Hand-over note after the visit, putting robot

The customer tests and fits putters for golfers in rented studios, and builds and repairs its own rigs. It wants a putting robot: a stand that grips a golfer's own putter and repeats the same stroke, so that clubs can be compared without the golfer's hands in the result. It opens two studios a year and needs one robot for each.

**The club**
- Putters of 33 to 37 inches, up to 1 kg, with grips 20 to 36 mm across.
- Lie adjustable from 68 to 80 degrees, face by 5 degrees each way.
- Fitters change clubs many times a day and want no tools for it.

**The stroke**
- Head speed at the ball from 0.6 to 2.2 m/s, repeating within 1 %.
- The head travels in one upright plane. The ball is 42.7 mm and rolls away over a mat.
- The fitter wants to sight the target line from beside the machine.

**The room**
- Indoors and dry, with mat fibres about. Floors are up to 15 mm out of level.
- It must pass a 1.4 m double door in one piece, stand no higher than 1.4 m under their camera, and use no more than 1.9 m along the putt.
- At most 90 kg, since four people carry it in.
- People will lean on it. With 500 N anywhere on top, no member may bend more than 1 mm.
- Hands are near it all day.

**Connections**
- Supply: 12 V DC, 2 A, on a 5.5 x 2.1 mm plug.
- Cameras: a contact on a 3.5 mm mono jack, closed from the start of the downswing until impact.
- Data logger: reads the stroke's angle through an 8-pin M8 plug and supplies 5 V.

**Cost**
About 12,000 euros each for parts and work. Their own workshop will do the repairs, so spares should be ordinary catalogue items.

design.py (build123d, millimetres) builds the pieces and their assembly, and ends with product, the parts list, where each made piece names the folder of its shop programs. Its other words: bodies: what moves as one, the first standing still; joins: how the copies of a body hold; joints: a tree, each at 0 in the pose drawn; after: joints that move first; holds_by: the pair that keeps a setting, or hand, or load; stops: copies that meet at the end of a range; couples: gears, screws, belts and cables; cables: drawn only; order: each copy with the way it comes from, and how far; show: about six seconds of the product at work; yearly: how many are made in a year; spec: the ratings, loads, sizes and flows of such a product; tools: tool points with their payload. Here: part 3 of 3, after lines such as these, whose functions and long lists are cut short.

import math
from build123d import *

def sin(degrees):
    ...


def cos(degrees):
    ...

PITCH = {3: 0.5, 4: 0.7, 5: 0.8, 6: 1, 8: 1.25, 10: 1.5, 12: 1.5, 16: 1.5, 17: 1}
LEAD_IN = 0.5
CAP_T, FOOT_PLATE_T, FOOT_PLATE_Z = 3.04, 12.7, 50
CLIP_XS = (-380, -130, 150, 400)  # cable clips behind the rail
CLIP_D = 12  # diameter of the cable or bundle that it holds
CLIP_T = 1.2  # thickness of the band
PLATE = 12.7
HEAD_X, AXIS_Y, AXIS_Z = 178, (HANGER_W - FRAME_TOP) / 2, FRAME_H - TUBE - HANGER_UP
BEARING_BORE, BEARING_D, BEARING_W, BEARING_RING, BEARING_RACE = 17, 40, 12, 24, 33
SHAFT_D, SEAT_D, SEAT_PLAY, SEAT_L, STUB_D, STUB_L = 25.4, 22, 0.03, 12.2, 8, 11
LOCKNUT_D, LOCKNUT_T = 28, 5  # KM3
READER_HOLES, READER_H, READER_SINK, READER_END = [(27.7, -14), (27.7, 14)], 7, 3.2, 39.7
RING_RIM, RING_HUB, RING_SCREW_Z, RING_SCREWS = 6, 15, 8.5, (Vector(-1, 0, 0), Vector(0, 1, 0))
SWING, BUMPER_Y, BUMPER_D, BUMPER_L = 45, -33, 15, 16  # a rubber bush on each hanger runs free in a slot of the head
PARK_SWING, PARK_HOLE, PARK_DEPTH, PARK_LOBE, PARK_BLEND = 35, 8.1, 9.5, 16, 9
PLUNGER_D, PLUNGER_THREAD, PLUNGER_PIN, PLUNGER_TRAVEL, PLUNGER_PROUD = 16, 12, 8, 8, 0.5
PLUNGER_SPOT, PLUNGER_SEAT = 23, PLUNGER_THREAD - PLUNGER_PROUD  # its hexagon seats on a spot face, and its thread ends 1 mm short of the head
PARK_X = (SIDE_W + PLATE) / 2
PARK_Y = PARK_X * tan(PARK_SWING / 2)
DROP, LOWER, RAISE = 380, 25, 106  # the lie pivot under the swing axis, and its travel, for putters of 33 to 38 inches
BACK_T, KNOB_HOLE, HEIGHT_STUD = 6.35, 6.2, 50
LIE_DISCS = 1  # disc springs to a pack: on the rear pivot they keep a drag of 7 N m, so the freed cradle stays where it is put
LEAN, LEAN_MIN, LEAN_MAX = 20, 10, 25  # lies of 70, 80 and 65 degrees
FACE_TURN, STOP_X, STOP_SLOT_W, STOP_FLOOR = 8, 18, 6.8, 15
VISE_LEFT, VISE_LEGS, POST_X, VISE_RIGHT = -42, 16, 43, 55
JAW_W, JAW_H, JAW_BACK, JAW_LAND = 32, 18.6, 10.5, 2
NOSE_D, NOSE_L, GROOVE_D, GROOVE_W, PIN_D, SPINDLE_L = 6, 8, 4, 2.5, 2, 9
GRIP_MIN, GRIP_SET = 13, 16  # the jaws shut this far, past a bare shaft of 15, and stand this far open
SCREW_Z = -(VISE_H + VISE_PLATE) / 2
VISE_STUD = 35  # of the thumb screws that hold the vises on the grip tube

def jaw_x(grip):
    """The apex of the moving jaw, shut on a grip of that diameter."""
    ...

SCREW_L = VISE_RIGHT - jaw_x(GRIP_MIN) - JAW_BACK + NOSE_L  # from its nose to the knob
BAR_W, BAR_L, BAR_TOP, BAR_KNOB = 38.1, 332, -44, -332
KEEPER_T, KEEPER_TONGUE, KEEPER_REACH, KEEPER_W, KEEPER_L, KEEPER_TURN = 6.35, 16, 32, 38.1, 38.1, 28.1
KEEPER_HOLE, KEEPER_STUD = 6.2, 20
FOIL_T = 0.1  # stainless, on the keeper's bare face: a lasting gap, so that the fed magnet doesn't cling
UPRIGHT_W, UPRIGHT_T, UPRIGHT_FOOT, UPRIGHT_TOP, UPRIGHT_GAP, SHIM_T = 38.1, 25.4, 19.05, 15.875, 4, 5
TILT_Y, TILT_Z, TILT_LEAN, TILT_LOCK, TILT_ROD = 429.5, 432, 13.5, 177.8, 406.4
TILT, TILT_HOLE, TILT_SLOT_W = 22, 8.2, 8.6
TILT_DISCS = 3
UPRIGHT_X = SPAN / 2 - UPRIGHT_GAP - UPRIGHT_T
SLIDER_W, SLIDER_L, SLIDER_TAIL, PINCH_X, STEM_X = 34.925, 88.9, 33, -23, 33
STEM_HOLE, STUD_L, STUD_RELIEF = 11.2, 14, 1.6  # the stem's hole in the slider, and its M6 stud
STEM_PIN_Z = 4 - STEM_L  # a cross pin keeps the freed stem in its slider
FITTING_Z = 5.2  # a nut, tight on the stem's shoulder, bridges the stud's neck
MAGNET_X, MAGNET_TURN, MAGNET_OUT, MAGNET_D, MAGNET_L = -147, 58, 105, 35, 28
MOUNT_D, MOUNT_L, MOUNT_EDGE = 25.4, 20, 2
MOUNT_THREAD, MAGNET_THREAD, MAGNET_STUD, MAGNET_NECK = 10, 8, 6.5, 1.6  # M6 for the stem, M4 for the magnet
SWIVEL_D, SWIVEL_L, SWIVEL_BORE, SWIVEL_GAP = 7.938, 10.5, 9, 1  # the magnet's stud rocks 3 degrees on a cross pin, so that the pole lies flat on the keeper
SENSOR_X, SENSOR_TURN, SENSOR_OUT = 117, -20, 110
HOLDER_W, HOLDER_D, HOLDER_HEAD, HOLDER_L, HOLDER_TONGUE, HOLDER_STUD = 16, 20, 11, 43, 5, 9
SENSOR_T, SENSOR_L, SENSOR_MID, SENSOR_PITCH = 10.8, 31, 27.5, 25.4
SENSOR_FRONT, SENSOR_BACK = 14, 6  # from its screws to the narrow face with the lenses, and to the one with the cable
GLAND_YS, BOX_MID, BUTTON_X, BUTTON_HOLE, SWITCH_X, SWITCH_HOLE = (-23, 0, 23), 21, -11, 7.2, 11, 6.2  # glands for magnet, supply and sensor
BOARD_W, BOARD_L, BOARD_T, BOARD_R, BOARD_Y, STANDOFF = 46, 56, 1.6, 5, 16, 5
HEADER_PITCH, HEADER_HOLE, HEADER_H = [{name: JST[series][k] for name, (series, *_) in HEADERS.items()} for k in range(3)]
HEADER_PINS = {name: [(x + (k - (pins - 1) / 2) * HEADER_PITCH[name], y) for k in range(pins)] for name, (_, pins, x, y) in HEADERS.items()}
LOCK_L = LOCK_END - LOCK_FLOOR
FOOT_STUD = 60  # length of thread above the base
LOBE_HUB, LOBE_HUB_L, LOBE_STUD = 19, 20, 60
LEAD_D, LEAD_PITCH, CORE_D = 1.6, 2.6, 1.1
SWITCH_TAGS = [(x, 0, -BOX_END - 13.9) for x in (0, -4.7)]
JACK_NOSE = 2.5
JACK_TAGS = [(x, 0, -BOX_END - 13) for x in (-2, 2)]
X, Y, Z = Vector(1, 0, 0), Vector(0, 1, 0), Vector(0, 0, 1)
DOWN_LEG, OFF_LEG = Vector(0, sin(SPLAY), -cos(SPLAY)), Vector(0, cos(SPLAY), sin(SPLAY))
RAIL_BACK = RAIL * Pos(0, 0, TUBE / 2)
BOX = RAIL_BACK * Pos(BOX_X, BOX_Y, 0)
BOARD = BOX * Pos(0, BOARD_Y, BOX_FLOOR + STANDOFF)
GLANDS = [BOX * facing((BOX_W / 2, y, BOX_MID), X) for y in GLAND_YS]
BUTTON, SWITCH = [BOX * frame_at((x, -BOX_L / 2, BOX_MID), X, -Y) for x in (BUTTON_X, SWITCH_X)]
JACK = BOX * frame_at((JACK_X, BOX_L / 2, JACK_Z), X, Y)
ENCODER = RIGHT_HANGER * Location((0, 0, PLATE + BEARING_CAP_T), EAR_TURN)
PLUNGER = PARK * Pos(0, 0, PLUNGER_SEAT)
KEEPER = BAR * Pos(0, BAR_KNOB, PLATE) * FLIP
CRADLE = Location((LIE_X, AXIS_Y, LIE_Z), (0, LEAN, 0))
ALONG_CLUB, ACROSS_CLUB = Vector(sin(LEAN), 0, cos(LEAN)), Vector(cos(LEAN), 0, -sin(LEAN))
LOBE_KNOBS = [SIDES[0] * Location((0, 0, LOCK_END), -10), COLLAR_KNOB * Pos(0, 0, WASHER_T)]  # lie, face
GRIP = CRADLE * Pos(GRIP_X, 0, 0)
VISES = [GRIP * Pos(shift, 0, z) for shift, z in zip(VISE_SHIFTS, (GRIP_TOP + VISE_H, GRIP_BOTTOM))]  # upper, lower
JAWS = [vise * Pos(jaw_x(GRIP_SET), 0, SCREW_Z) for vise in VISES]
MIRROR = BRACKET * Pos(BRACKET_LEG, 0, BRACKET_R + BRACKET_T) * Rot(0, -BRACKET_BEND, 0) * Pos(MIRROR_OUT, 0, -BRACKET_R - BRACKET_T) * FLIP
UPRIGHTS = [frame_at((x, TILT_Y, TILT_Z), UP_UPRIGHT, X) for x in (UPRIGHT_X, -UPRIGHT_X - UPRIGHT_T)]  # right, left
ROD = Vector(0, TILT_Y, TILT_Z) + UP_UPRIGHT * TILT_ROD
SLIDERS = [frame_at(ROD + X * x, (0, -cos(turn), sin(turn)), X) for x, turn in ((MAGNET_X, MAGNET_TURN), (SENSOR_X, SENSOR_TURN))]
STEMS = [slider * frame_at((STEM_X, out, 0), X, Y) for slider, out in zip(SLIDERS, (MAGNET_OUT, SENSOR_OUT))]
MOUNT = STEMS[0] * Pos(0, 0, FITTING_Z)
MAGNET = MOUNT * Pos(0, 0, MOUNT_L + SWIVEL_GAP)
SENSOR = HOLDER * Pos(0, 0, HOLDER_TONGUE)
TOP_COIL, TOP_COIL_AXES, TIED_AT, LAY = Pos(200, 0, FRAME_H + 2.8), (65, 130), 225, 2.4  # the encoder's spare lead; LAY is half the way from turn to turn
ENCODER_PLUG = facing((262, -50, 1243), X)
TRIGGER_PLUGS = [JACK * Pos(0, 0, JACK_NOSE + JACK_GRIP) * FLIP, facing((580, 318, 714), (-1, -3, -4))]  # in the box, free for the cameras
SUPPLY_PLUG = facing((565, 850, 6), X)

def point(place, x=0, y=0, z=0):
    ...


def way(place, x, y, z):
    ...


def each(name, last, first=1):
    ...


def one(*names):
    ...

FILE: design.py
def xyz(v):
    return [round(c, 3) for c in Vector(v)]


def thread(male, d, start, end, pitch=None):
    return {"male": male, "d": d, "pitch": pitch or PITCH[d], "from": xyz(start), "to": xyz(end)}


def stud(d, length):
    return [thread(True, d, (0, 0, 0), (0, 0, -length))]


def made(material, finish, *names):
    return {name: {"folder": name.lower().replace(" ", "_"), "material": material, "finish": finish} for name in names}


def bought(name, finish, material, grams, threads=None):
    return {"bought": name, "finish": finish, "material": material, "grams": grams, **({"threads": threads} if threads else {})}


def put(copies, side, travel=60):
    return {"put": [copies] if isinstance(copies, str) else copies, "from": xyz(side), "travel": travel}


def cable(d, finish, *through):
    return {"d": d, "finish": finish, "through": [[body, *map(xyz, rest)] for body, *rest in through]}


def on(body, *points):
    return [(body, p) for p in points]


def leaving(body, place, at, heading):
    return body, point(place, *at), way(place, *heading)


def coil(place, a, b, start, end, fan):
    """Points of a hank of cable, an eighth of a turn apart. Its turns lie in a bundle where they start, and fan out opposite."""
    turns = [(t, (t - start) / 360) for t in range(start, end + 1, 45)]
    return [point(place, (a + LAY * cos(180 * k)) * cos(t), (b + LAY * cos(180 * k)) * sin(t), (LAY + fan * sin(180 * k) ** 2) * k) for t, k in turns]


def clipped(xs, y, z, heading):
    return [leaving("frame", RAIL_BACK, (x, y, CLIP_D / 2 + CLIP_T + z), (heading, 0, 0)) for x in xs]


def on_rail(*points):
    return on("frame", *[point(RAIL_BACK, *p) for p in points])


def header(name, pin, heading):
    """The top of the plug in that header."""
    return leaving("frame", BOARD, (*HEADER_PINS[name][pin - 1], BOARD_T + HEADER_H[name]), (0, 0, heading))


def in_box(*points):
    return on("frame", *[point(BOX, *p) for p in points])


# These lie loose on the rail, for the travel of sliders and rod
MAGNET_LOOP = [(-130, 33, -18), (-105, 28, 4), (-50, 20, 12), (-5, 22, 14), (12, 10, 15), (-5, -3, 14), (-70, -4, 11)]
SENSOR_LOOP = [(285, 38, -10), (325, 26, 12), (358, 22, 18), (374, 6, 20), (356, -10, 19), (280, -8, 15), (200, 4, 10)]
# The camera lead is stored round the right upright and leg. Its end is free: it is unwound before the rod is tilted far
HANK = coil(Location((572, 367, 758), (39, 0, -31)), 45, 64, 340, 1600, 2.2)
HANK[5:8] = [Vector(p) for p in ((513, 374, 761), (492, 350, 740), (504, 327, 722), (535, 313, 717), (568, 315, 722))]
HANK = [("rod" if p.Y < ROD.Y + UPRIGHT_W / 2 else "frame", p) for p in reversed(HANK)]


def magnet_lead(pin, *loop):
    side = 2 * pin - 3
    return cable(LEAD_D, "black plastic", leaving("magnet stem", MAGNET, (-MAGNET_D / 2, side, MAGNET_L / 2), (-1, 0, 0)), *on("magnet stem", *loop[:2]), *on("frame", *loop[2:]),
                 *on_rail(*[(x + side, y + side, z) for x, y, z in MAGNET_LOOP]), *clipped(CLIP_XS[1::-1], side, 4, -1),
                 *[leaving("frame", GLANDS[0], (0, side * LEAD_PITCH / 2, z), (0, 0, -1)) for z in (30, -9)],
                 *in_box((8 + side, -19 - side, 24), (side, -6, 28), (side, 30, 29)), header("magnet", pin, -1))


def supply_core(pin, colour):
    side = 2 * pin - 3
    return cable(LEAD_D, colour, leaving("frame", GLANDS[1], (0, side, -9), (0, 0, -1)), *in_box((15 + side, 3 - side, 26), (11 + 2 * side, 10, 31)), header("supply", pin, -1))


def sensor_core(pin, colour):
    x, y = HEADER_PINS["sensor"][pin - 1]
    return cable(CORE_D, colour, leaving("frame", GLANDS[2], (0, 1.2 * (2 - pin), -9), (0, 0, -1)), *in_box((x - 6, GLAND_YS[2] - 6, 26), (x - 6, BOARD_Y + y - 2, 31)), header("sensor", pin, -1))


WHITE, STEEL, ALUMINIUM, STAINLESS = "#f3eeea paint", "mild steel S235", "aluminium 6061-T6", "stainless steel 304"
PIECES = {
    **made(STEEL, WHITE, "Leg", "Leg cap", "Foot plate", "Top tie", "Brace", "Front beam", "Rear beam", "Cross tube", "Crush sleeve", "Rail", "Quadrant"),
    **made(ALUMINIUM, "aluminium", "Left hanger", "Right hanger", "Encoder cap", "Side plate", "Front plate", "Rear plate", "Front arm", "Rear arm", "Catch bar", "Front carriage",
           "Rear carriage", "Cradle", "Cradle foot", "Collar", "Grip tube", "Vise", "Jaw", "Slider", "Sensor holder", "Release box"),
    **made(ALUMINIUM, WHITE, "Upright"),
    **made(ALUMINIUM, "#e8dcc0 paint", "Magnet mount"),
    **made("aluminium 5052-H32", "aluminium", "Box lid"),
    **made("stainless steel 303", "stainless steel", "Shaft", "Spacer", "Pivot nut", "Lock sleeve", "Jaw screw", "Rod", "Magnet stud"),
    **made("stainless steel 420", "stainless steel", "Stem"),  # ground bar, tempered as sold
    **made(STAINLESS, "stainless steel", "Mirror bracket"),
    **made("structural steel S355", "zinc steel", "Front clamp plate", "Rear clamp plate"),
    **made(STEEL, "blackened steel", "Height scale", "Trim weight"),
    **made(STEEL, "black paint", "Keeper"),
    **made("rubber NBR", "black rubber", "Jaw pad", "Magnet cushion"),
    **made("phenolic laminate", "#d8c8a4 plastic", "Tilt shim"),
    **made("FR4", "green plastic", "Release board"),
    **{name: {"bought": size, "finish": "blackened steel"} for name, size in {
        "Hanger screw": "ISO4762 M6x45", "Cap screw": "ISO10642 M4x16", "Reader screw": "ISO4762 M3x10", "Ring screw": "ISO4026 M3x4",
        "Head screw": "ISO4762 M5x20", "Arm screw": "ISO4762 M6x16", "Weight screw": "ISO4762 M6x30", "Scale screw": "ISO10642 M3x10", "Bar screw": "ISO4762 M6x25",
        "Cradle screw": "ISO4762 M4x20", "Collar screw": "ISO4762 M4x25", "Bracket screw": "ISO7380 M4x10",
        "Rod screw": "ISO4762 M6x25", "Sensor screw": "ISO4762 M3x16", "Box screw": "ISO7380 M4x10", "Board screw": "ISO7380 M3x10",
        "Lid screw": "ISO7380 M3x8", "Clip screw": "ISO7380 M4x8", "Drag screw": "ISO4762 M8x65"}.items()},
    **{name: {"bought": size} for name, size in {
        "Foot nut": "ISO4035 M10", "Face stop": "ISO4017 M6x25", "Pivot bolt": "ISO4017 M8x60", "Tilt bolt": "ISO4017 M8x50", "Washer": "ISO7089 M8", "Tilt nut": "ISO7040 M8",
        "Stem nut": "ISO4032 M6", "Lie pin": "ISO2338 6x12", "Jaw guide": "ISO2338 4x60", "Bumper pin": "ISO2338 8x30", "Bar pin": "ISO2338 6x20",
        "Gland": "GLAND M12"}.items()},
    "Bearing outer ring": bought("self-aligning ball bearing 1203, 17 x 40 x 12", "steel", "bearing steel 100Cr6", 55),
    "Bearing inner ring": bought("self-aligning ball bearing 1203, 17 x 40 x 12", "steel", "bearing steel 100Cr6", 18),
    "Bearing cover": bought("shim ring 25 x 36 x 0.3", "steel", "steel", 1.2),
    "Plunger body": bought("short index plunger M16x1.5 x 12, pin 8, travel 8, with rest position, side load 800 N", "zinc steel", "zinc steel", 24, [thread(True, PLUNGER_D, (0, 0, -1), (0, 0, -PLUNGER_THREAD))]),
    "Plunger pin": bought("short index plunger M16x1.5 x 12, pin 8, travel 8, with rest position, side load 800 N", "black", "steel pin, blackened, with a pa6 knob", 30),
    "Foot stud": bought("levelling foot, fixed base M10 x 60, base 50, 150 kg", "zinc steel", "zinc steel", 37.7, [thread(True, 10, (0, 0, 0), (0, 0, FOOT_STUD))]),
    "Foot base": bought("levelling foot, fixed base M10 x 60, base 50, 150 kg", "grey plastic", "PA6", 9.7),
    "Disc spring": bought("disc spring DIN 2093 A, 16 x 8.2 x 0.9, 1010 N", "blackened steel", "spring steel 51CrV4", 1.05),
    "Jaw pin": bought("spring pin ISO 8752, 2 x 16", "blackened steel", "spring steel", 0.24),
    "Knob pin": bought("spring pin ISO 8752, 2 x 12", "blackened steel", "spring steel", 0.18),
    "Stem pin": bought("stainless spring pin ISO 8752, 2 x 16", "stainless steel", "stainless spring steel 301", 0.24),
    "Swivel pin": bought("stainless spring pin ISO 8752, 3 x 24", "stainless steel", "stainless spring steel 301", 0.8),
    "Shaft nut": bought("locknut KM3, M17 x 1", "steel", "steel", 13, [thread(False, BEARING_BORE, (0, 0, 0), (0, 0, LOCKNUT_T))]),
    "Key": bought("parallel key DIN6885 A 6 x 6 x 14, steel C45", "steel", "steel C45", 3.6),
    "Bumper": bought("rubber bush 8 x 15 x 16, 70 Shore A", "black rubber", "rubber", 2.5),
    "Encoder ring": bought("low magnetic ring encoder with reader, 20 x 11, bore 8, 8192 steps", "steel", "steel", 17,
                           [thread(False, 3, out * RING_HUB / 2 + Z * RING_SCREW_Z, out * STUB_D / 2 + Z * RING_SCREW_Z) for out in RING_SCREWS]),
    "Encoder reader": bought("low magnetic ring encoder with reader, 20 x 11, bore 8, 8192 steps", "black plastic", "aluminium", 18),
    "Keeper knob": bought("domed knob 35 with stud M6 x 20", "black plastic", "bakelite", 20, stud(6, KEEPER_STUD)),
    "Height knob": bought("round knob 36 with stud M6 x 50", "black plastic", "bakelite", 50, stud(6, HEIGHT_STUD)),
    "Pinch knob": bought("thumb screw 15 with hexagon socket, M6 x 30", "blackened steel", "steel", 32, stud(6, 30)),
    "Stem knob": bought("thumb screw 17 with hexagon socket, M6 x 20", "blackened steel", "steel", 17, stud(6, 20)),
    "Vise knob": bought("thumb screw 16, M5 x 35", "blackened steel", "steel", 23, stud(5, VISE_STUD)),
    "Lock knob": bought("three-lobe knob 37 with steel hub and stud M8 x 60", "black plastic", "PA6", 6),
    "Lock knob hub": bought("three-lobe knob 37 with steel hub and stud M8 x 60", "chrome", "steel", 66, stud(8, LOBE_STUD)),
    "Jaw knob": bought("star knob 22, plain bore 6, cross-pinned", "black plastic", "PA6", 5),
    "Tilt knob": bought("star knob 40 with threaded insert M8", "black plastic", "PA6", 22, [thread(False, 8, (0, 0, 0), (0, 0, 13))]),
    "Large washer": bought("large washer ISO 7093, 8.4 x 24 x 2", "zinc steel", "steel", 6.2),
    "Keeper foil": bought("self-adhesive stainless shim foil, 0.1 thick, cut square", "stainless steel", "stainless steel 304", 1.2),
    "Mirror rim": bought("tinted sight mirror 54 in a rim", "black plastic", "ABS", 6),
    "Mirror glass": bought("tinted sight mirror 54 in a rim", "#6b5324 paint", "glass", 12),  # bronze mirror glass

    "Magnet shell": bought("permanent holding magnet 35 x 28, M4, 160 N, lets go when fed with 12 V 4.6 W", "#e8dcc0 paint", "steel", 125, [thread(False, 4, (0, 0, 0), (0, 0, MAGNET_THREAD))]),
    "Magnet pole": bought("permanent holding magnet 35 x 28, M4, 160 N, lets go when fed with 12 V 4.6 W", "blackened steel", "steel", 30),
    "Sensor": bought("photoelectric sensor 10.8 x 31 x 20, diffuse, 5 to 100 mm, NPN light-on, 12 to 24 V 30 mA, with 3 m cable", "#3a3428 plastic", "PBT", 12),
    "Release button": bought("miniature push button switch, bush M7 x 0.75, momentary, 1 NO, 1 A 30 V", "red plastic", "PA6", 3, [thread(True, 7, (0, 0, 4), (0, 0, -2), 0.75)]),
    "Button nut": bought("panel nut M7 x 0.75", "nickel", "brass", 0.8, [thread(False, 7, (0, 0, 0), (0, 0, 2), 0.75)]),
    "Power switch": bought("miniature toggle switch, bush M6 x 0.75, on-off, 3 A 30 V", "chrome", "brass", 4, [thread(True, 6, (0, 0, 6), (0, 0, -2), 0.75)]),
    "Switch nut": bought("panel nut M6 x 0.75", "nickel", "brass", 0.5, [thread(False, 6, (0, 0, 0), (0, 0, 2), 0.75)]),
    "Board spacer": bought("nylon spacer 3.2 x 6 x 5", "white plastic", "PA6", 0.1),
    "Cable clip": bought("nylon P-clip 12 mm, 10 wide, M4, black", "black plastic", "PA6", 0.95),
    "Gland insert": bought("sealing insert for gland M12, two leads", "black rubber", "rubber", 0.3),
    "Cable tie": {**bought("cable tie 2.5 wide, nylon, 80 N", "#d8c898 plastic", "PA6", 0.3), "flexible": True},
    "Encoder plug": bought("moulded cable plug M8, A-coded, 8 pins", "black plastic", "TPU", 5),
    "Trigger plug": bought("moulded jack plug 3.5 mono", "grey plastic", "PVC", 3),
    "Trigger socket": bought("panel jack socket 3.5 mono, bush M6 x 0.5", "nickel", "brass", 2.5, [thread(True, 6, (0, 0, JACK_NOSE), (0, 0, -2), 0.5)]),
    "Socket nut": bought("panel nut M6 x 0.5", "nickel", "brass", 0.5, [thread(False, 6, (0, 0, 0), (0, 0, 2), 0.5)]),
    "Supply socket": bought("moulded DC cable socket 5.5 x 2.1, 12 V 2 A", "black plastic", "PVC", 6),
}
PIECES["Foot plate"]["threads"] = [thread(False, 10, (0, 0, 0), (0, 0, FOOT_PLATE_T))]
PIECES["Jaw screw"]["threads"] = [thread(True, 8, (0, 0, NOSE_L + LEAD_IN), (0, 0, SCREW_L))]
PIECES["Vise"]["threads"] = [thread(False, 8, (VISE_RIGHT, 0, SCREW_Z), (POST_X, 0, SCREW_Z))]
PIECES["Stem"]["threads"] = [thread(True, 6, (0, 0, STUD_RELIEF), (0, 0, STUD_L))]
PIECES["Magnet stud"]["threads"] = [thread(True, 4, (0, 0, MAGNET_NECK), (0, 0, MAGNET_STUD))]
PIECES["Right hanger"]["threads"] = [thread(False, PLUNGER_D, (PARK_X, -PARK_Y, 0), (PARK_X, -PARK_Y, PLUNGER_SEAT))]
PIECES["Sensor holder"]["threads"] = [thread(False, 6, (0, 0, HOLDER_STUD), (HOLDER_HEAD, 0, HOLDER_STUD))]

STATIONS, TOOLS = list(enumerate(("upper", "lower"), 1)), list(enumerate(("magnet", "sensor"), 1))
JAW_SHUT, JAW_OPEN = jaw_x(GRIP_MIN) - jaw_x(GRIP_SET), POST_X - JAW_BACK - jaw_x(GRIP_SET)
SLIDER_END, SLIDER_GAP = UPRIGHT_X - SLIDER_W / 2, SENSOR_X - MAGNET_X - SLIDER_W
SWING_AT, KEEPER_AT = (HEAD_X, AXIS_Y, AXIS_Z), point(KEEPER)
SENSOR_ASIDE = 6  # makes room for the magnet, behind the keeper's middle
SLIDER_RANGES = [{"slide": [-SLIDER_END - MAGNET_X, SLIDER_GAP + SENSOR_ASIDE], "turn": [-237, 88]}, {"slide": [-SLIDER_GAP, SLIDER_END - SENSOR_X], "turn": [-319, 13]}]  # they turn until they meet the rail


def aimed(radius, swing, tilt):
    """The slider's angle and the stem's length that reach a place on the catch bar."""
    place = Vector(0, AXIS_Y + radius * sin(swing), AXIS_Z - radius * cos(swing))
    gap = place - Vector(0, TILT_Y - TILT_ROD * sin(TILT_LEAN + tilt), TILT_Z + TILT_ROD * cos(TILT_LEAN + tilt))
    return math.degrees(math.atan2(gap.Z, -gap.Y) + math.acos(STEM_X / gap.length)), math.sqrt(gap.length**2 - STEM_X**2) - FITTING_Z


def release_setting(backswing, tilt):
    """At the top of that backswing the magnet lies flat on the keeper, and the sensor sees the catch bar's tip."""
    magnet_aim, magnet_reach = aimed(-BAR_KNOB, backswing, tilt)
    sensor_aim, sensor_reach = aimed(BAR_L - BAR_TOP - 10, backswing - 1, tilt)
    setting = {
        "rod tilt": tilt,
        "keeper": 90 - magnet_aim - backswing,
        "magnet slider.slide": KEEPER_AT.X + KEEPER_T - KEEPER_L / 2 - MAGNET_X,
        "magnet slider.turn": MAGNET_TURN - tilt - magnet_aim,
        "magnet stem": magnet_reach - KEEPER_REACH - KEEPER_T - FOIL_T - MOUNT_L - SWIVEL_GAP - MAGNET_L - MAGNET_OUT - 0.1,
        "sensor slider.slide": SENSOR_ASIDE,
        "sensor slider.turn": SENSOR_TURN - tilt - sensor_aim,
        "sensor stem": sensor_reach - SENSOR_MID - SENSOR_OUT,
    }
    return {joint: round(value, 1) for joint, value in setting.items()}


BACKSWING, RELEASE_TILT = 25, 5
STEM_RANGES = [[SLIDER_W / 2 - out, -STEM_PIN_Z - PIN_D / 2 - SLIDER_W / 2 - out] for out in (MAGNET_OUT, SENSOR_OUT)]
FREED = 90  # a quarter turn frees a knob


def lock(name, body, place, d, engaged):
    """A knob that is screwed so far into that body."""
    return {"name": name, "type": "screw", "on": body, "moves": f"{name} knob", "at": xyz(point(place)), "axis": xyz(way(place, 0, 0, 1)), "pitch": PITCH[d],
            "range": [0, 360 * math.ceil(engaged / PITCH[d])], "comes_out": True}


def stack_steps(k, first, nested, out):
    """Stack k of SPRING_STACKS, from its first disc on."""
    return [put(copy, out) for copy in (f"Large washer-{2 * k - 1}", *each("Disc spring", first + 2 * nested - 1, first), f"Large washer-{2 * k}")]


def end_frame(k):
    rear, front, out = 2 * k - 1, 2 * k, X * (3 - 2 * k)
    return {"group": f"end frame {k}", "steps": [
        {"put": [f"Leg-{rear}"]}, put(f"Top tie-{k}", -Y), put(f"Brace-{k}", -Y), put(f"Leg-{front}", -Y), put(f"Quadrant-{k}", -Y),
        put(each("Leg cap", front, rear), Z), put(each("Foot plate", front, rear), -Z)]}


def vise_steps(k):
    return {"group": f"vise {k}", "steps": [
        {"put": [f"Vise-{k}"]}, put(each("Jaw pad", 2 * k, 2 * k - 1), -ALONG_CLUB),
        {"group": f"jaw {k}", "steps": [{"put": [f"Jaw-{k}"]}, put(each("Jaw pad", 2 * k + 4, 2 * k + 3), -ACROSS_CLUB)]},
        put(f"@jaw {k}", -ALONG_CLUB), put(each("Jaw guide", 2 * k, 2 * k - 1), ACROSS_CLUB), put(f"Jaw screw-{k}", ACROSS_CLUB), put(f"Jaw pin-{k}", -ALONG_CLUB),
        put(f"Jaw knob-{k}", ACROSS_CLUB), put(f"Knob pin-{k}", -ALONG_CLUB)]}


def slider_steps(k, fittings):
    along = way(STEMS[k - 1], 0, 0, 1)
    return {"group": f"slider {k}", "steps": [
        {"put": [f"Slider-{k}"]}, put(f"Pinch knob-{k}", -along), put(f"Stem-{k}", along), put([f"Stem knob-{k}", f"Stem pin-{k}"], way(SLIDERS[k - 1], 1, 0, 0)),
        put(f"Stem nut-{k}", along), *fittings(along)]}


product = {
    "name": "Putting stroke robot",
    "yearly": 2,
    "pieces": PIECES,
    # Height, tilt, pinch and stem knobs turn in their threads to free or lock a setting; here each is tight and goes with what it locks
    "bodies": {
        "frame": one("Front beam"),
        "plunger": one("Plunger pin"),
        "pendulum": one("Shaft", "Spacer", "Shaft nut", "Encoder ring", "Front plate", "Rear plate", "Front arm", "Rear arm", "Trim weight", "Weight screw", "Height scale", "Catch bar", "Bar pin")
        + [copy for name, count in (("Key", 2), ("Bearing inner ring", 2), ("Ring screw", 2), ("Side plate", 2), ("Head screw", 8), ("Arm screw", 3), ("Scale screw", 3), ("Bar screw", 2))
           for copy in each(name, count)],
        "keeper": one("Keeper", "Keeper foil"),
        "keeper lock knob": one("Keeper knob"),
        "carriages": one("Front carriage", "Rear carriage", "Front clamp plate", "Rear clamp plate") + each("Lie pin", 2) + each("Lock sleeve", 2) + each("Height knob", 4),
        "cradle": one("Cradle", "Cradle foot", "Collar", "Face stop", "Mirror bracket", "Mirror rim", "Mirror glass", "Drag screw") + each("Pivot nut", 2)
        + each("Cradle screw", 4) + each("Collar screw", 3) + each("Bracket screw", 2) + each("Large washer", 6, 5) + each("Disc spring", 14, 13) + ["Washer-3"],
        **{f"{name} lock knob": [f"Lock knob-{k}", f"Lock knob hub-{k}"] for k, name in enumerate(("lie", "face"), 1)},
        "grip": one("Grip tube") + each("Vise", 2) + each("Vise knob", 4) + each("Jaw pad", 4),
        **{f"{name} jaw": [f"Jaw-{k}", f"Jaw pin-{k}"] + each("Jaw guide", 2 * k, 2 * k - 1) + each("Jaw pad", 2 * k + 4, 2 * k + 3) for k, name in STATIONS},
        **{f"{name} screw": [f"Jaw screw-{k}", f"Jaw knob-{k}", f"Knob pin-{k}"] for k, name in STATIONS},
        "rod": one("Rod") + each("Upright", 2) + each("Rod screw", 2) + each("Pivot bolt", 2) + each("Tilt bolt", 2) + each("Tilt shim", 4) + each("Large washer", 4)
        + each("Disc spring", 12) + each("Washer", 2) + each("Tilt nut", 2) + each("Tilt knob", 2),
        **{f"{name} slider": [f"Slider-{k}", f"Pinch knob-{k}", f"Stem knob-{k}"] for k, name in TOOLS},
        "magnet stem": one("Stem", "Stem pin", "Stem nut", "Magnet mount", "Magnet stud", "Swivel pin", "Magnet cushion", "Magnet shell", "Magnet pole"),
        "sensor stem": ["Stem-2", "Stem pin-2", "Stem nut-2"] + one("Sensor holder", "Sensor") + each("Sensor screw", 2),
    },
    "joins": [  # the frame is MIG welded all round each tube's end, dressed flush under the hangers and beside the uprights, and painted after
        *[[f"{name}-{k}", f"Leg-{k}", "weld"] for name in ("Leg cap", "Foot plate") for k in range(1, 5)],
        *[[f"{name}-{(k + 1) // 2}", f"Leg-{k}", "weld"] for name in ("Top tie", "Brace") for k in range(1, 5)],
        *[[f"{name}-1", f"Leg-{k}", "weld"] for name, legs in (("Front beam", (2, 4)), ("Rear beam", (1, 3)), ("Rail", (1, 3))) for k in legs],
        *[[f"Cross tube-{k}", beam, "weld"] for k in (1, 2) for beam in one("Front beam", "Rear beam")],
        *[[f"Quadrant-{k}", f"Leg-{2 * k - 1}", "weld"] for k in (1, 2)],
        *[[sleeve, tube, "weld"] for sleeve, tube in zip(each("Crush sleeve", 4), 2 * one("Front beam") + each("Cross tube", 2))],
        *[[f"Bearing inner ring-{k}", "Shaft-1", "press"] for k in (1, 2)],
        *[[pin, plate, "press"] for pin, plate in zip(each("Bumper pin", 2) + one("Bar pin"), one("Left hanger", "Right hanger", "Catch bar"))],
        *[[f"Bumper-{k}", f"Bumper pin-{k}", "glue"] for k in (1, 2)],
        *[[f"Pivot nut-{k}", "Cradle-1", "press"] for k in (1, 2)],
        *[[pin, plate, "press"] for pin, plate in zip(each("Lie pin", 2), one("Front clamp plate", "Rear clamp plate"))],
        *[[pad, holder, "glue"] for pad, holder in zip(each("Jaw pad", 8), [copy for copy in each("Vise", 2) + each("Jaw", 2) for _ in range(2)])],
        *[[f"Jaw guide-{k}", f"Jaw-{(k + 1) // 2}", "press"] for k in range(1, 5)],
        *[[f"{pin}-{k}", f"{piece}-{k}", "press"] for pin, piece in (("Jaw pin", "Jaw"), ("Knob pin", "Jaw screw"), ("Stem pin", "Stem")) for k in (1, 2)],
        *[[f"Upright-{k}", "Rod-1", "clamp"] for k in (1, 2)],
        ["Swivel pin-1", "Magnet mount-1", "press"],
        ["Keeper foil-1", "Keeper-1", "glue"],
        ["Bearing cover-1", "Bearing outer ring-1", "glue"],
        ["Drag screw-1", "Pivot nut-2", "glue"],  # thread-locker
        ["Mirror rim-1", "Mirror bracket-1", "glue"],
        ["Gland insert-1", "Gland-1", "press"],  # the gland's cap nut squeezes it onto the leads
    ],
    "joints": [
        {"name": "park", "type": "slide", "on": "frame", "moves": "plunger", "at": xyz(point(PLUNGER)), "axis": xyz(X), "range": [0, PLUNGER_TRAVEL]},
        {"name": "swing", "type": "hinge", "on": "frame", "moves": "pendulum", "at": xyz(SWING_AT), "axis": xyz(X), "range": [-SWING, SWING],
         "after": {"park": PLUNGER_TRAVEL}, "holds_by": "hand"},  # unparked, it swings free; the magnet holds it drawn back
        {"name": "height", "type": "slide", "on": "pendulum", "moves": "carriages", "at": xyz(point(CRADLE)), "axis": xyz(Z), "range": [-LOWER, RAISE],
         "holds_by": one("Front clamp plate", "Front arm")},
        {"name": "lie", "type": "hinge", "on": "carriages", "moves": "cradle", "at": xyz(point(CRADLE)), "axis": xyz(Y), "range": [LEAN_MIN - LEAN, LEAN_MAX - LEAN],
         "after": {"lie lock": FREED}, "holds_by": one("Cradle", "Front clamp plate")},
        lock("lie lock", "cradle", LOBE_KNOBS[0], 8, LOBE_STUD - LOCK_L),
        {"name": "face", "type": "hinge", "on": "cradle", "moves": "grip", "at": xyz(point(GRIP)), "axis": xyz(ALONG_CLUB), "range": [-FACE_TURN, FACE_TURN],
         "after": {"face lock": FREED}, "holds_by": one("Collar", "Grip tube")},
        lock("face lock", "cradle", LOBE_KNOBS[1], 8, LOBE_STUD),
        *[{"name": f"{name} jaw", "type": "slide", "on": "grip", "moves": f"{name} jaw", "at": xyz(point(JAWS[k - 1])), "axis": xyz(ACROSS_CLUB), "range": [JAW_SHUT, JAW_OPEN]} for k, name in STATIONS],
        *[{"name": f"{name} screw", "type": "hinge", "on": f"{name} jaw", "moves": f"{name} screw", "at": xyz(point(JAWS[k - 1])), "axis": xyz(ACROSS_CLUB),
           "range": [360 * travel / PITCH[8] for travel in (JAW_SHUT, JAW_OPEN)]} for k, name in STATIONS],
        {"name": "keeper", "type": "hinge", "on": "pendulum", "moves": "keeper", "at": xyz(KEEPER_AT), "axis": xyz(X), "range": [-KEEPER_TURN, KEEPER_TURN],
         "after": {"keeper lock": FREED}, "holds_by": one("Keeper knob", "Catch bar")},
        lock("keeper lock", "keeper", KEEPER * Pos(0, 0, PLATE), 6, KEEPER_STUD - PLATE),
        {"name": "rod tilt", "type": "hinge", "on": "frame", "moves": "rod", "at": [0, TILT_Y, TILT_Z], "axis": xyz(X), "range": [0, TILT], "holds_by": one("Tilt shim", "Quadrant")},
        # Each slider runs the whole rod if the other goes with it, and turns all round with its stem drawn in; the ranges are those of this setting
        *[{"name": f"{name} slider", "type": "turn-slide", "on": "rod", "moves": f"{name} slider", "at": xyz(point(SLIDERS[k - 1])), "axis": xyz(X), "range": SLIDER_RANGES[k - 1],
           "holds_by": [f"Slider-{k}", "Rod-1"], **({"after": {"sensor slider.slide": SENSOR_ASIDE}} if name == "magnet" else {})} for k, name in TOOLS],
        # A freed stem also turns in its hole
        *[{"name": f"{name} stem", "type": "slide", "on": f"{name} slider", "moves": f"{name} stem", "at": xyz(point(SLIDERS[k - 1], STEM_X)), "axis": xyz(way(STEMS[k - 1], 0, 0, 1)),
           "range": STEM_RANGES[k - 1], "holds_by": [f"Stem knob-{k}", f"Stem-{k}"]} for k, name in TOOLS],
    ],
    "couples": [{"follows": f"{name} jaw", "drive": f"{name} screw", "ratio": PITCH[8] / 360, "between": [f"Vise-{k}", f"Jaw screw-{k}"]} for k, name in STATIONS],
    "stops": [
        *[{"joint": "swing", "at": at, "between": one("Side plate", "Bumper")} for at in (-SWING, SWING)],
        *[{"joint": "height", "at": at, "between": one("Lock sleeve", "Front arm")} for at in (-LOWER, RAISE)],
        *[{"joint": "lie", "at": lean - LEAN, "between": one("Cradle", "Lie pin")} for lean in (LEAN_MIN, LEAN_MAX)],
        *[{"joint": "face", "at": at, "between": one("Grip tube", "Face stop")} for at in (-FACE_TURN, FACE_TURN)],
        *[{"joint": f"{name} jaw", "at": at, "between": [f"{piece}-{k}", f"Vise-{k}"]} for k, name in STATIONS for at, piece in ((JAW_SHUT, "Jaw knob"), (JAW_OPEN, "Jaw"))],
        *[{"joint": "keeper", "at": at, "between": one("Keeper", "Catch bar")} for at in (-KEEPER_TURN, KEEPER_TURN)],
        *[{"joint": "rod tilt", "at": at, "between": one("Tilt bolt", "Quadrant")} for at in (0, TILT)],
        *[{"joint": f"{name} stem", "at": at, "between": [f"{piece}-{k}", f"Slider-{k}"]} for k, name in TOOLS for at, piece in zip(STEM_RANGES[k - 1], ("Stem nut", "Stem pin"))],
    ],
    # Electrics. 12 V, 2 A from an outside adapter, through the supply lead to J1 of the release board, a resettable fuse of 0.75 A and the power switch on J2.
    # From there through the normally open release button to J3, with its flyback diode, and the holding magnet (0.38 A), which lets go only while it is fed: loss of power doesn't drop the pendulum.
    # Sensor: 12 V, 30 mA from behind the power switch, on J4. Its NPN output pulls low while it sees the catch bar at the top of the backswing, and only arms the board's timer, which starts as the magnet is fed.
    # Plugs: J1 is a JST VH of 2 pins, J2 and J3 are XH of 3 and 2, J4 and J5 are PH of 3 and 2.
    # Encoder: 5 V, 30 mA and its signals, on its own lead to an outside data logger.
    # The pendulum is driven by its weight: there is no motor or brake, and no cable crosses the swing axis.
    "cables": [
        cable(4.5, "black rubber", leaving("frame", ENCODER, (READER_END, 0, READER_H / 2), (1, 0, 0)),
              *on("frame", (312, -45, 1146), (314, -10, 1148), (317, 24, 1118), (326, 40, 1078), (348, 42, 1061), (380, 42, 1060), (405, 40, 1088), (385, 40, 1167), (349, 40, 1226),
                  (291, 44, 1260), (220, 50, 1256), (165, 28, 1240), (141, -35, 1229)),
              *on("frame", *coil(TOP_COIL, *TOP_COIL_AXES, TIED_AT, TIED_AT + 1125, 6), (226, -98, 1238), (238, -60, 1243)), leaving("frame", ENCODER_PLUG, (0, 0, 0), (0, 0, 1))),
        cable(4, "dark grey rubber", leaving("sensor stem", SENSOR, (SENSOR_MID + 5, SENSOR_BACK, SENSOR_T / 2), (0, 1, 0)),
              *on("sensor stem", (135, 357, 670)), *on("frame", (145, 371, 648), (153, 386, 618), (162, 380, 570), (176, 386, 527), (208, 398, 508), (240, 420, 522), (260, 445, 590)),
              *on_rail(*SENSOR_LOOP), *clipped(CLIP_XS[2::-1], 3.5, 0.6, -1),
              *on_rail((-404, 9, 12), (-432, 46, 24)), *[leaving("frame", GLANDS[2], (0, 0, z), (0, 0, -1)) for z in (28, -9)]),
        cable(4, "dark grey rubber", leaving("frame", TRIGGER_PLUGS[0], (0, 0, 0), (0, 0, -1)),
              *on_rail((-531, 132, 29), (-515, 141, 35), (-501, 127, 41), (-501, 70, 44), (-486, 24, 41), (-455, 5, 22), (-422, -3, 10)), *clipped(CLIP_XS, -3.5, 0.6, 1),
              *on_rail((432, -2, 14), (456, 22, 15), (470, 38, -12), (480, 34, -50)), *on("frame", (490, 388, 703), (500, 390, 734), (520, 387, 772)),
              *HANK, leaving("frame", TRIGGER_PLUGS[1], (0, 0, 0), (0, 0, 1))),
        *[sensor_core(pin, colour) for pin, colour in enumerate(("black plastic", "brown plastic", "blue plastic"), 1)],
        *[cable(CORE_D, "black plastic", header("trigger", pin, 1), leaving("frame", JACK, tag, (0, 0, 1))) for pin, tag in enumerate(JACK_TAGS, 1)],
        magnet_lead(1, (-132, 215, 715), (-129, 275, 655), (-126, 310, 594), (-150, 365, 592), (-163, 395, 622), (-145, 440, 642)),
        magnet_lead(2, (-116, 215, 712), (-113, 275, 650), (-119, 310, 596), (-136, 365, 592), (-143, 400, 622), (-139, 440, 640)),
        cable(5, "black rubber", leaving("frame", GLANDS[1], (0, 0, -9), (0, 0, 1)), leaving("frame", GLANDS[1], (0, 0, 30), (0, 0, 1)),
              *clipped(CLIP_XS, 0, -3.4, 1),
              *on("frame", (478, 460, 700), (515, 488, 668), (514, 515, 520), (486, 545, 395), (479, 590, 215), (500, 680, 65), (518, 780, 6), (532, 835, 4)),
              leaving("frame", SUPPLY_PLUG, (0, 0, 0), (0, 0, 1))),
        supply_core(1, "red plastic"), supply_core(2, "black plastic"),
        cable(LEAD_D, "red plastic", header("switches", 3, 1), *in_box((-3, 4, 29), (8, -12, 26)), leaving("frame", SWITCH, SWITCH_TAGS[0], (0, 0, 1))),
        cable(LEAD_D, "red plastic", header("switches", 2, 1), *in_box((-6, 4, 29), (3, -12, 26)), leaving("frame", SWITCH, SWITCH_TAGS[1], (0, 0, 1))),
        cable(LEAD_D, "red plastic", leaving("frame", SWITCH, SWITCH_TAGS[1], (0, 0, -1)), *in_box((-1.5, -25, BOX_MID)), leaving("frame", BUTTON, (2, 0, -19), (0, 0, 1))),
        cable(LEAD_D, "red plastic", leaving("frame", BUTTON, (-2, 0, -19), (0, 0, -1)), *in_box((-14, -12, 26), (-12, 4, 29)), header("switches", 1, -1)),
    ],
    # Screws that stay shut, the shaft's nut, the plunger and the stems' fittings go on with medium thread-locker. Tilt nuts and drag screw are drawn up a third of a turn past touching.
    # The rod screws are tightened last, once the uprights have found their places on the quadrants.
    # The plugs and the supply socket are moulded on their leads and come with them
    "order": [
        end_frame(1), end_frame(2), {"put": ["@end frame 1"]}, put(one("Front beam", "Rear beam", "Rail"), -X), put("@end frame 2", -X), put(each("Cross tube", 2), Z),
        put(each("Crush sleeve", 4), Z),
        *[step for k in range(1, 5) for step in (
            {"group": f"foot {k}", "steps": [{"put": [f"Foot stud-{k}", f"Foot base-{k}"]}, put(f"Foot nut-{k}", Z)]}, put(f"@foot {k}", -Z))],
        {"group": "head", "steps": [
            {"put": one("Shaft")}, put(each("Key", 2), Y),
            {"group": "catch", "steps": [
                {"put": one("Catch bar")}, put("Bar pin-1", -X), put("Side plate-1", -X), put(each("Bar screw", 2), -X), put("Keeper-1", X), put("Keeper knob-1", -X),
                put("Keeper foil-1", Y)]},
            put("@catch", -X), put("Side plate-2", X), put("Front plate-1", -Y), put(each("Head screw", 4), -Y), put("Rear plate-1", Y), put(each("Head screw", 8, 5), Y),
            *[{"group": f"{name} hanger", "steps": [{"put": one(f"{name} hanger")}, put(f"Bumper pin-{k}", inward), put(f"Bumper-{k}", inward)]}
              for k, name, inward in ((1, "Left", X), (2, "Right", -X))],
            {"group": "covered bearing", "steps": [{"put": ["Bearing outer ring-1", "Bearing inner ring-1"]}, put("Bearing cover-1", X)]}, put("@covered bearing", -X), put("@Left hanger", -X),
            put("Spacer-1", X), put("@Right hanger", X), put(["Bearing outer ring-2", "Bearing inner ring-2"], X), put("Shaft nut-1", X), put(one("Plunger body", "Plunger pin"), X),
            put("Encoder cap-1", X), put(each("Cap screw", 4), X), put(one("Encoder ring", "Encoder reader"), X), put(each("Reader screw", 2), X),
            put("Ring screw-1", -Z), put("Ring screw-2", -Y)]},
        put("@head", -Z), put(each("Hanger screw", 4), Z),
        vise_steps(1), vise_steps(2),
        {"group": "clamp", "steps": [
            {"put": one("Cradle")}, put("Pivot nut-1", Y, 35), put("Pivot nut-2", -Y, 35), put("Cradle foot-1", -ALONG_CLUB), put(each("Cradle screw", 4), -ALONG_CLUB),
            put("Collar-1", ALONG_CLUB), put(each("Collar screw", 3), ALONG_CLUB), put("Grip tube-1", -ALONG_CLUB), put("Face stop-1", -Y),
            put("@vise 1", ALONG_CLUB), put(each("Vise knob", 2), ALONG_CLUB), put("@vise 2", -ALONG_CLUB), put(each("Vise knob", 4, 3), -ALONG_CLUB),
            put("Washer-3", -Y), put(["Lock knob-2", "Lock knob hub-2"], -Y),
            put("Mirror bracket-1", ACROSS_CLUB), put(each("Bracket screw", 2), ACROSS_CLUB), put(one("Mirror rim", "Mirror glass"), way(MIRROR, 0, 0, 1)),
            *[step for k, name, out in ((1, "Front", -Y), (2, "Rear", Y)) for step in (
                {"group": f"clamp plate {k}", "steps": [{"put": one(f"{name} clamp plate")}, put(f"Lie pin-{k}", -out)]}, put(f"@clamp plate {k}", out), put(f"Lock sleeve-{k}", out))],
            {"group": "scaled arm", "steps": [{"put": one("Rear arm")}, put("Height scale-1", -Y), put(each("Scale screw", 3), -Y)]},
            put("@scaled arm", Y), put("Rear carriage-1", Y), put(each("Height knob", 4, 3), Y), *stack_steps(3, 13, LIE_DISCS, Y), put("Drag screw-1", Y),
            put("Front arm-1", -Y), put("Front carriage-1", -Y), put(each("Height knob", 2), -Y), put(one("Lock knob", "Lock knob hub"), -Y)]},
        put("@clamp", -Z, 140), put(each("Arm screw", 2), -Y), put("Arm screw-3", Y), put("Trim weight-1", Y), put("Weight screw-1", Y),
        slider_steps(1, lambda along: [
            put("Magnet mount-1", along), put("Magnet stud-1", along), put("Swivel pin-1", way(MOUNT, 1, 0, 0)), put("Magnet cushion-1", along), put(one("Magnet shell", "Magnet pole"), along)]),
        slider_steps(2, lambda along: [put("Sensor holder-1", along), put("Sensor-1", way(SENSOR, 0, 0, 1)), put(each("Sensor screw", 2), way(SENSOR, 0, 0, 1))]),
        {"group": "release rod", "steps": [
            {"put": one("Rod")}, put("@slider 1", -X), put("@slider 2", X), put("Upright-1", X), put("Upright-2", -X), put(each("Rod screw", 2), way(UPRIGHTS[0], 0, -1, 0))]},
        put("@release rod", -Y, 100), put(each("Tilt shim", 4), -Y),
        *[step for k, out in ((1, X), (2, -X)) for step in (
            put([f"Pivot bolt-{k}", f"Tilt bolt-{k}"], -out), *stack_steps(k, 6 * k - 5, TILT_DISCS, out), put(f"Washer-{k}", out), put([f"Tilt nut-{k}", f"Tilt knob-{k}"], out))],
        put("Release box-1", OFF_LEG), put(each("Box screw", 2), OFF_LEG), put(each("Board spacer", 4), OFF_LEG), put("Release board-1", OFF_LEG), put(each("Board screw", 4), OFF_LEG),
        put(each("Gland", 3), X), put("Gland insert-1", X), put(one("Release button", "Power switch"), DOWN_LEG, 18), put(one("Button nut", "Switch nut"), -DOWN_LEG),
        put("Trigger socket-1", -DOWN_LEG, 18), put("Socket nut-1", DOWN_LEG), put("Box lid-1", OFF_LEG), put(each("Lid screw", 4), OFF_LEG),
        put(each("Cable clip", 4), OFF_LEG), put(each("Clip screw", 4), OFF_LEG), put(one("Encoder plug", "Cable tie", "Supply socket"), Z),
        put("Trigger plug-1", DOWN_LEG), put("Trigger plug-2", -Y),
    ],
    # A putter goes in from below, grip first, with the pendulum parked 35 degrees forward. Height, lie and face are set with it parked plumb.
    "show": [
        {"move": {"park": PLUNGER_TRAVEL}, "seconds": 0.2},
        {"move": {"swing": -PARK_SWING, "upper screw": 2160, "lower screw": 2160}, "seconds": 0.7},
        {"move": {"park": 0}, "seconds": 0.2},
        {"move": {"park": PLUNGER_TRAVEL, "upper screw": 1440, "lower screw": 720}, "seconds": 0.3},
        {"move": {"swing": 0, "lie lock": FREED, "face lock": FREED}, "seconds": 0.6},
        {"move": {"park": 0, "lie": -8, "face": 6}, "seconds": 0.4},
        {"move": {"lie lock": 0, "face lock": 0, "height": 60}, "seconds": 0.5},
        {"move": {"height": 0, "keeper lock": FREED}, "seconds": 0.4},
        {"move": {"park": PLUNGER_TRAVEL, **release_setting(BACKSWING, RELEASE_TILT)}, "seconds": 1},
        {"move": {"swing": BACKSWING}, "seconds": 0.9},
        {"move": {"keeper lock": 0}, "seconds": 0.3},
        {"move": {"swing": 1 - BACKSWING}, "seconds": 0.7},
        {"move": {"swing": BACKSWING - 5}, "seconds": 0.7},
        {"move": {"swing": 0}, "seconds": 0.5},
    ],
    "tools": [{"on": "Vise-2", "at": xyz(point(VISES[1], 0, 0, SCREW_Z)), "payload_kg": 1}],
    "spec": {
        "grams": 72500,
        "volts": 12, "watts": 5,
        "loads": [{"on": "Keeper-1", "newtons": 160, "way": xyz(Y)}, {"on": "Magnet pole-1", "newtons": 160, "way": xyz(way(MAGNET, 0, 0, 1))}],  # the magnet's full pull; the longest backswing asks 57 N of it
    },
}
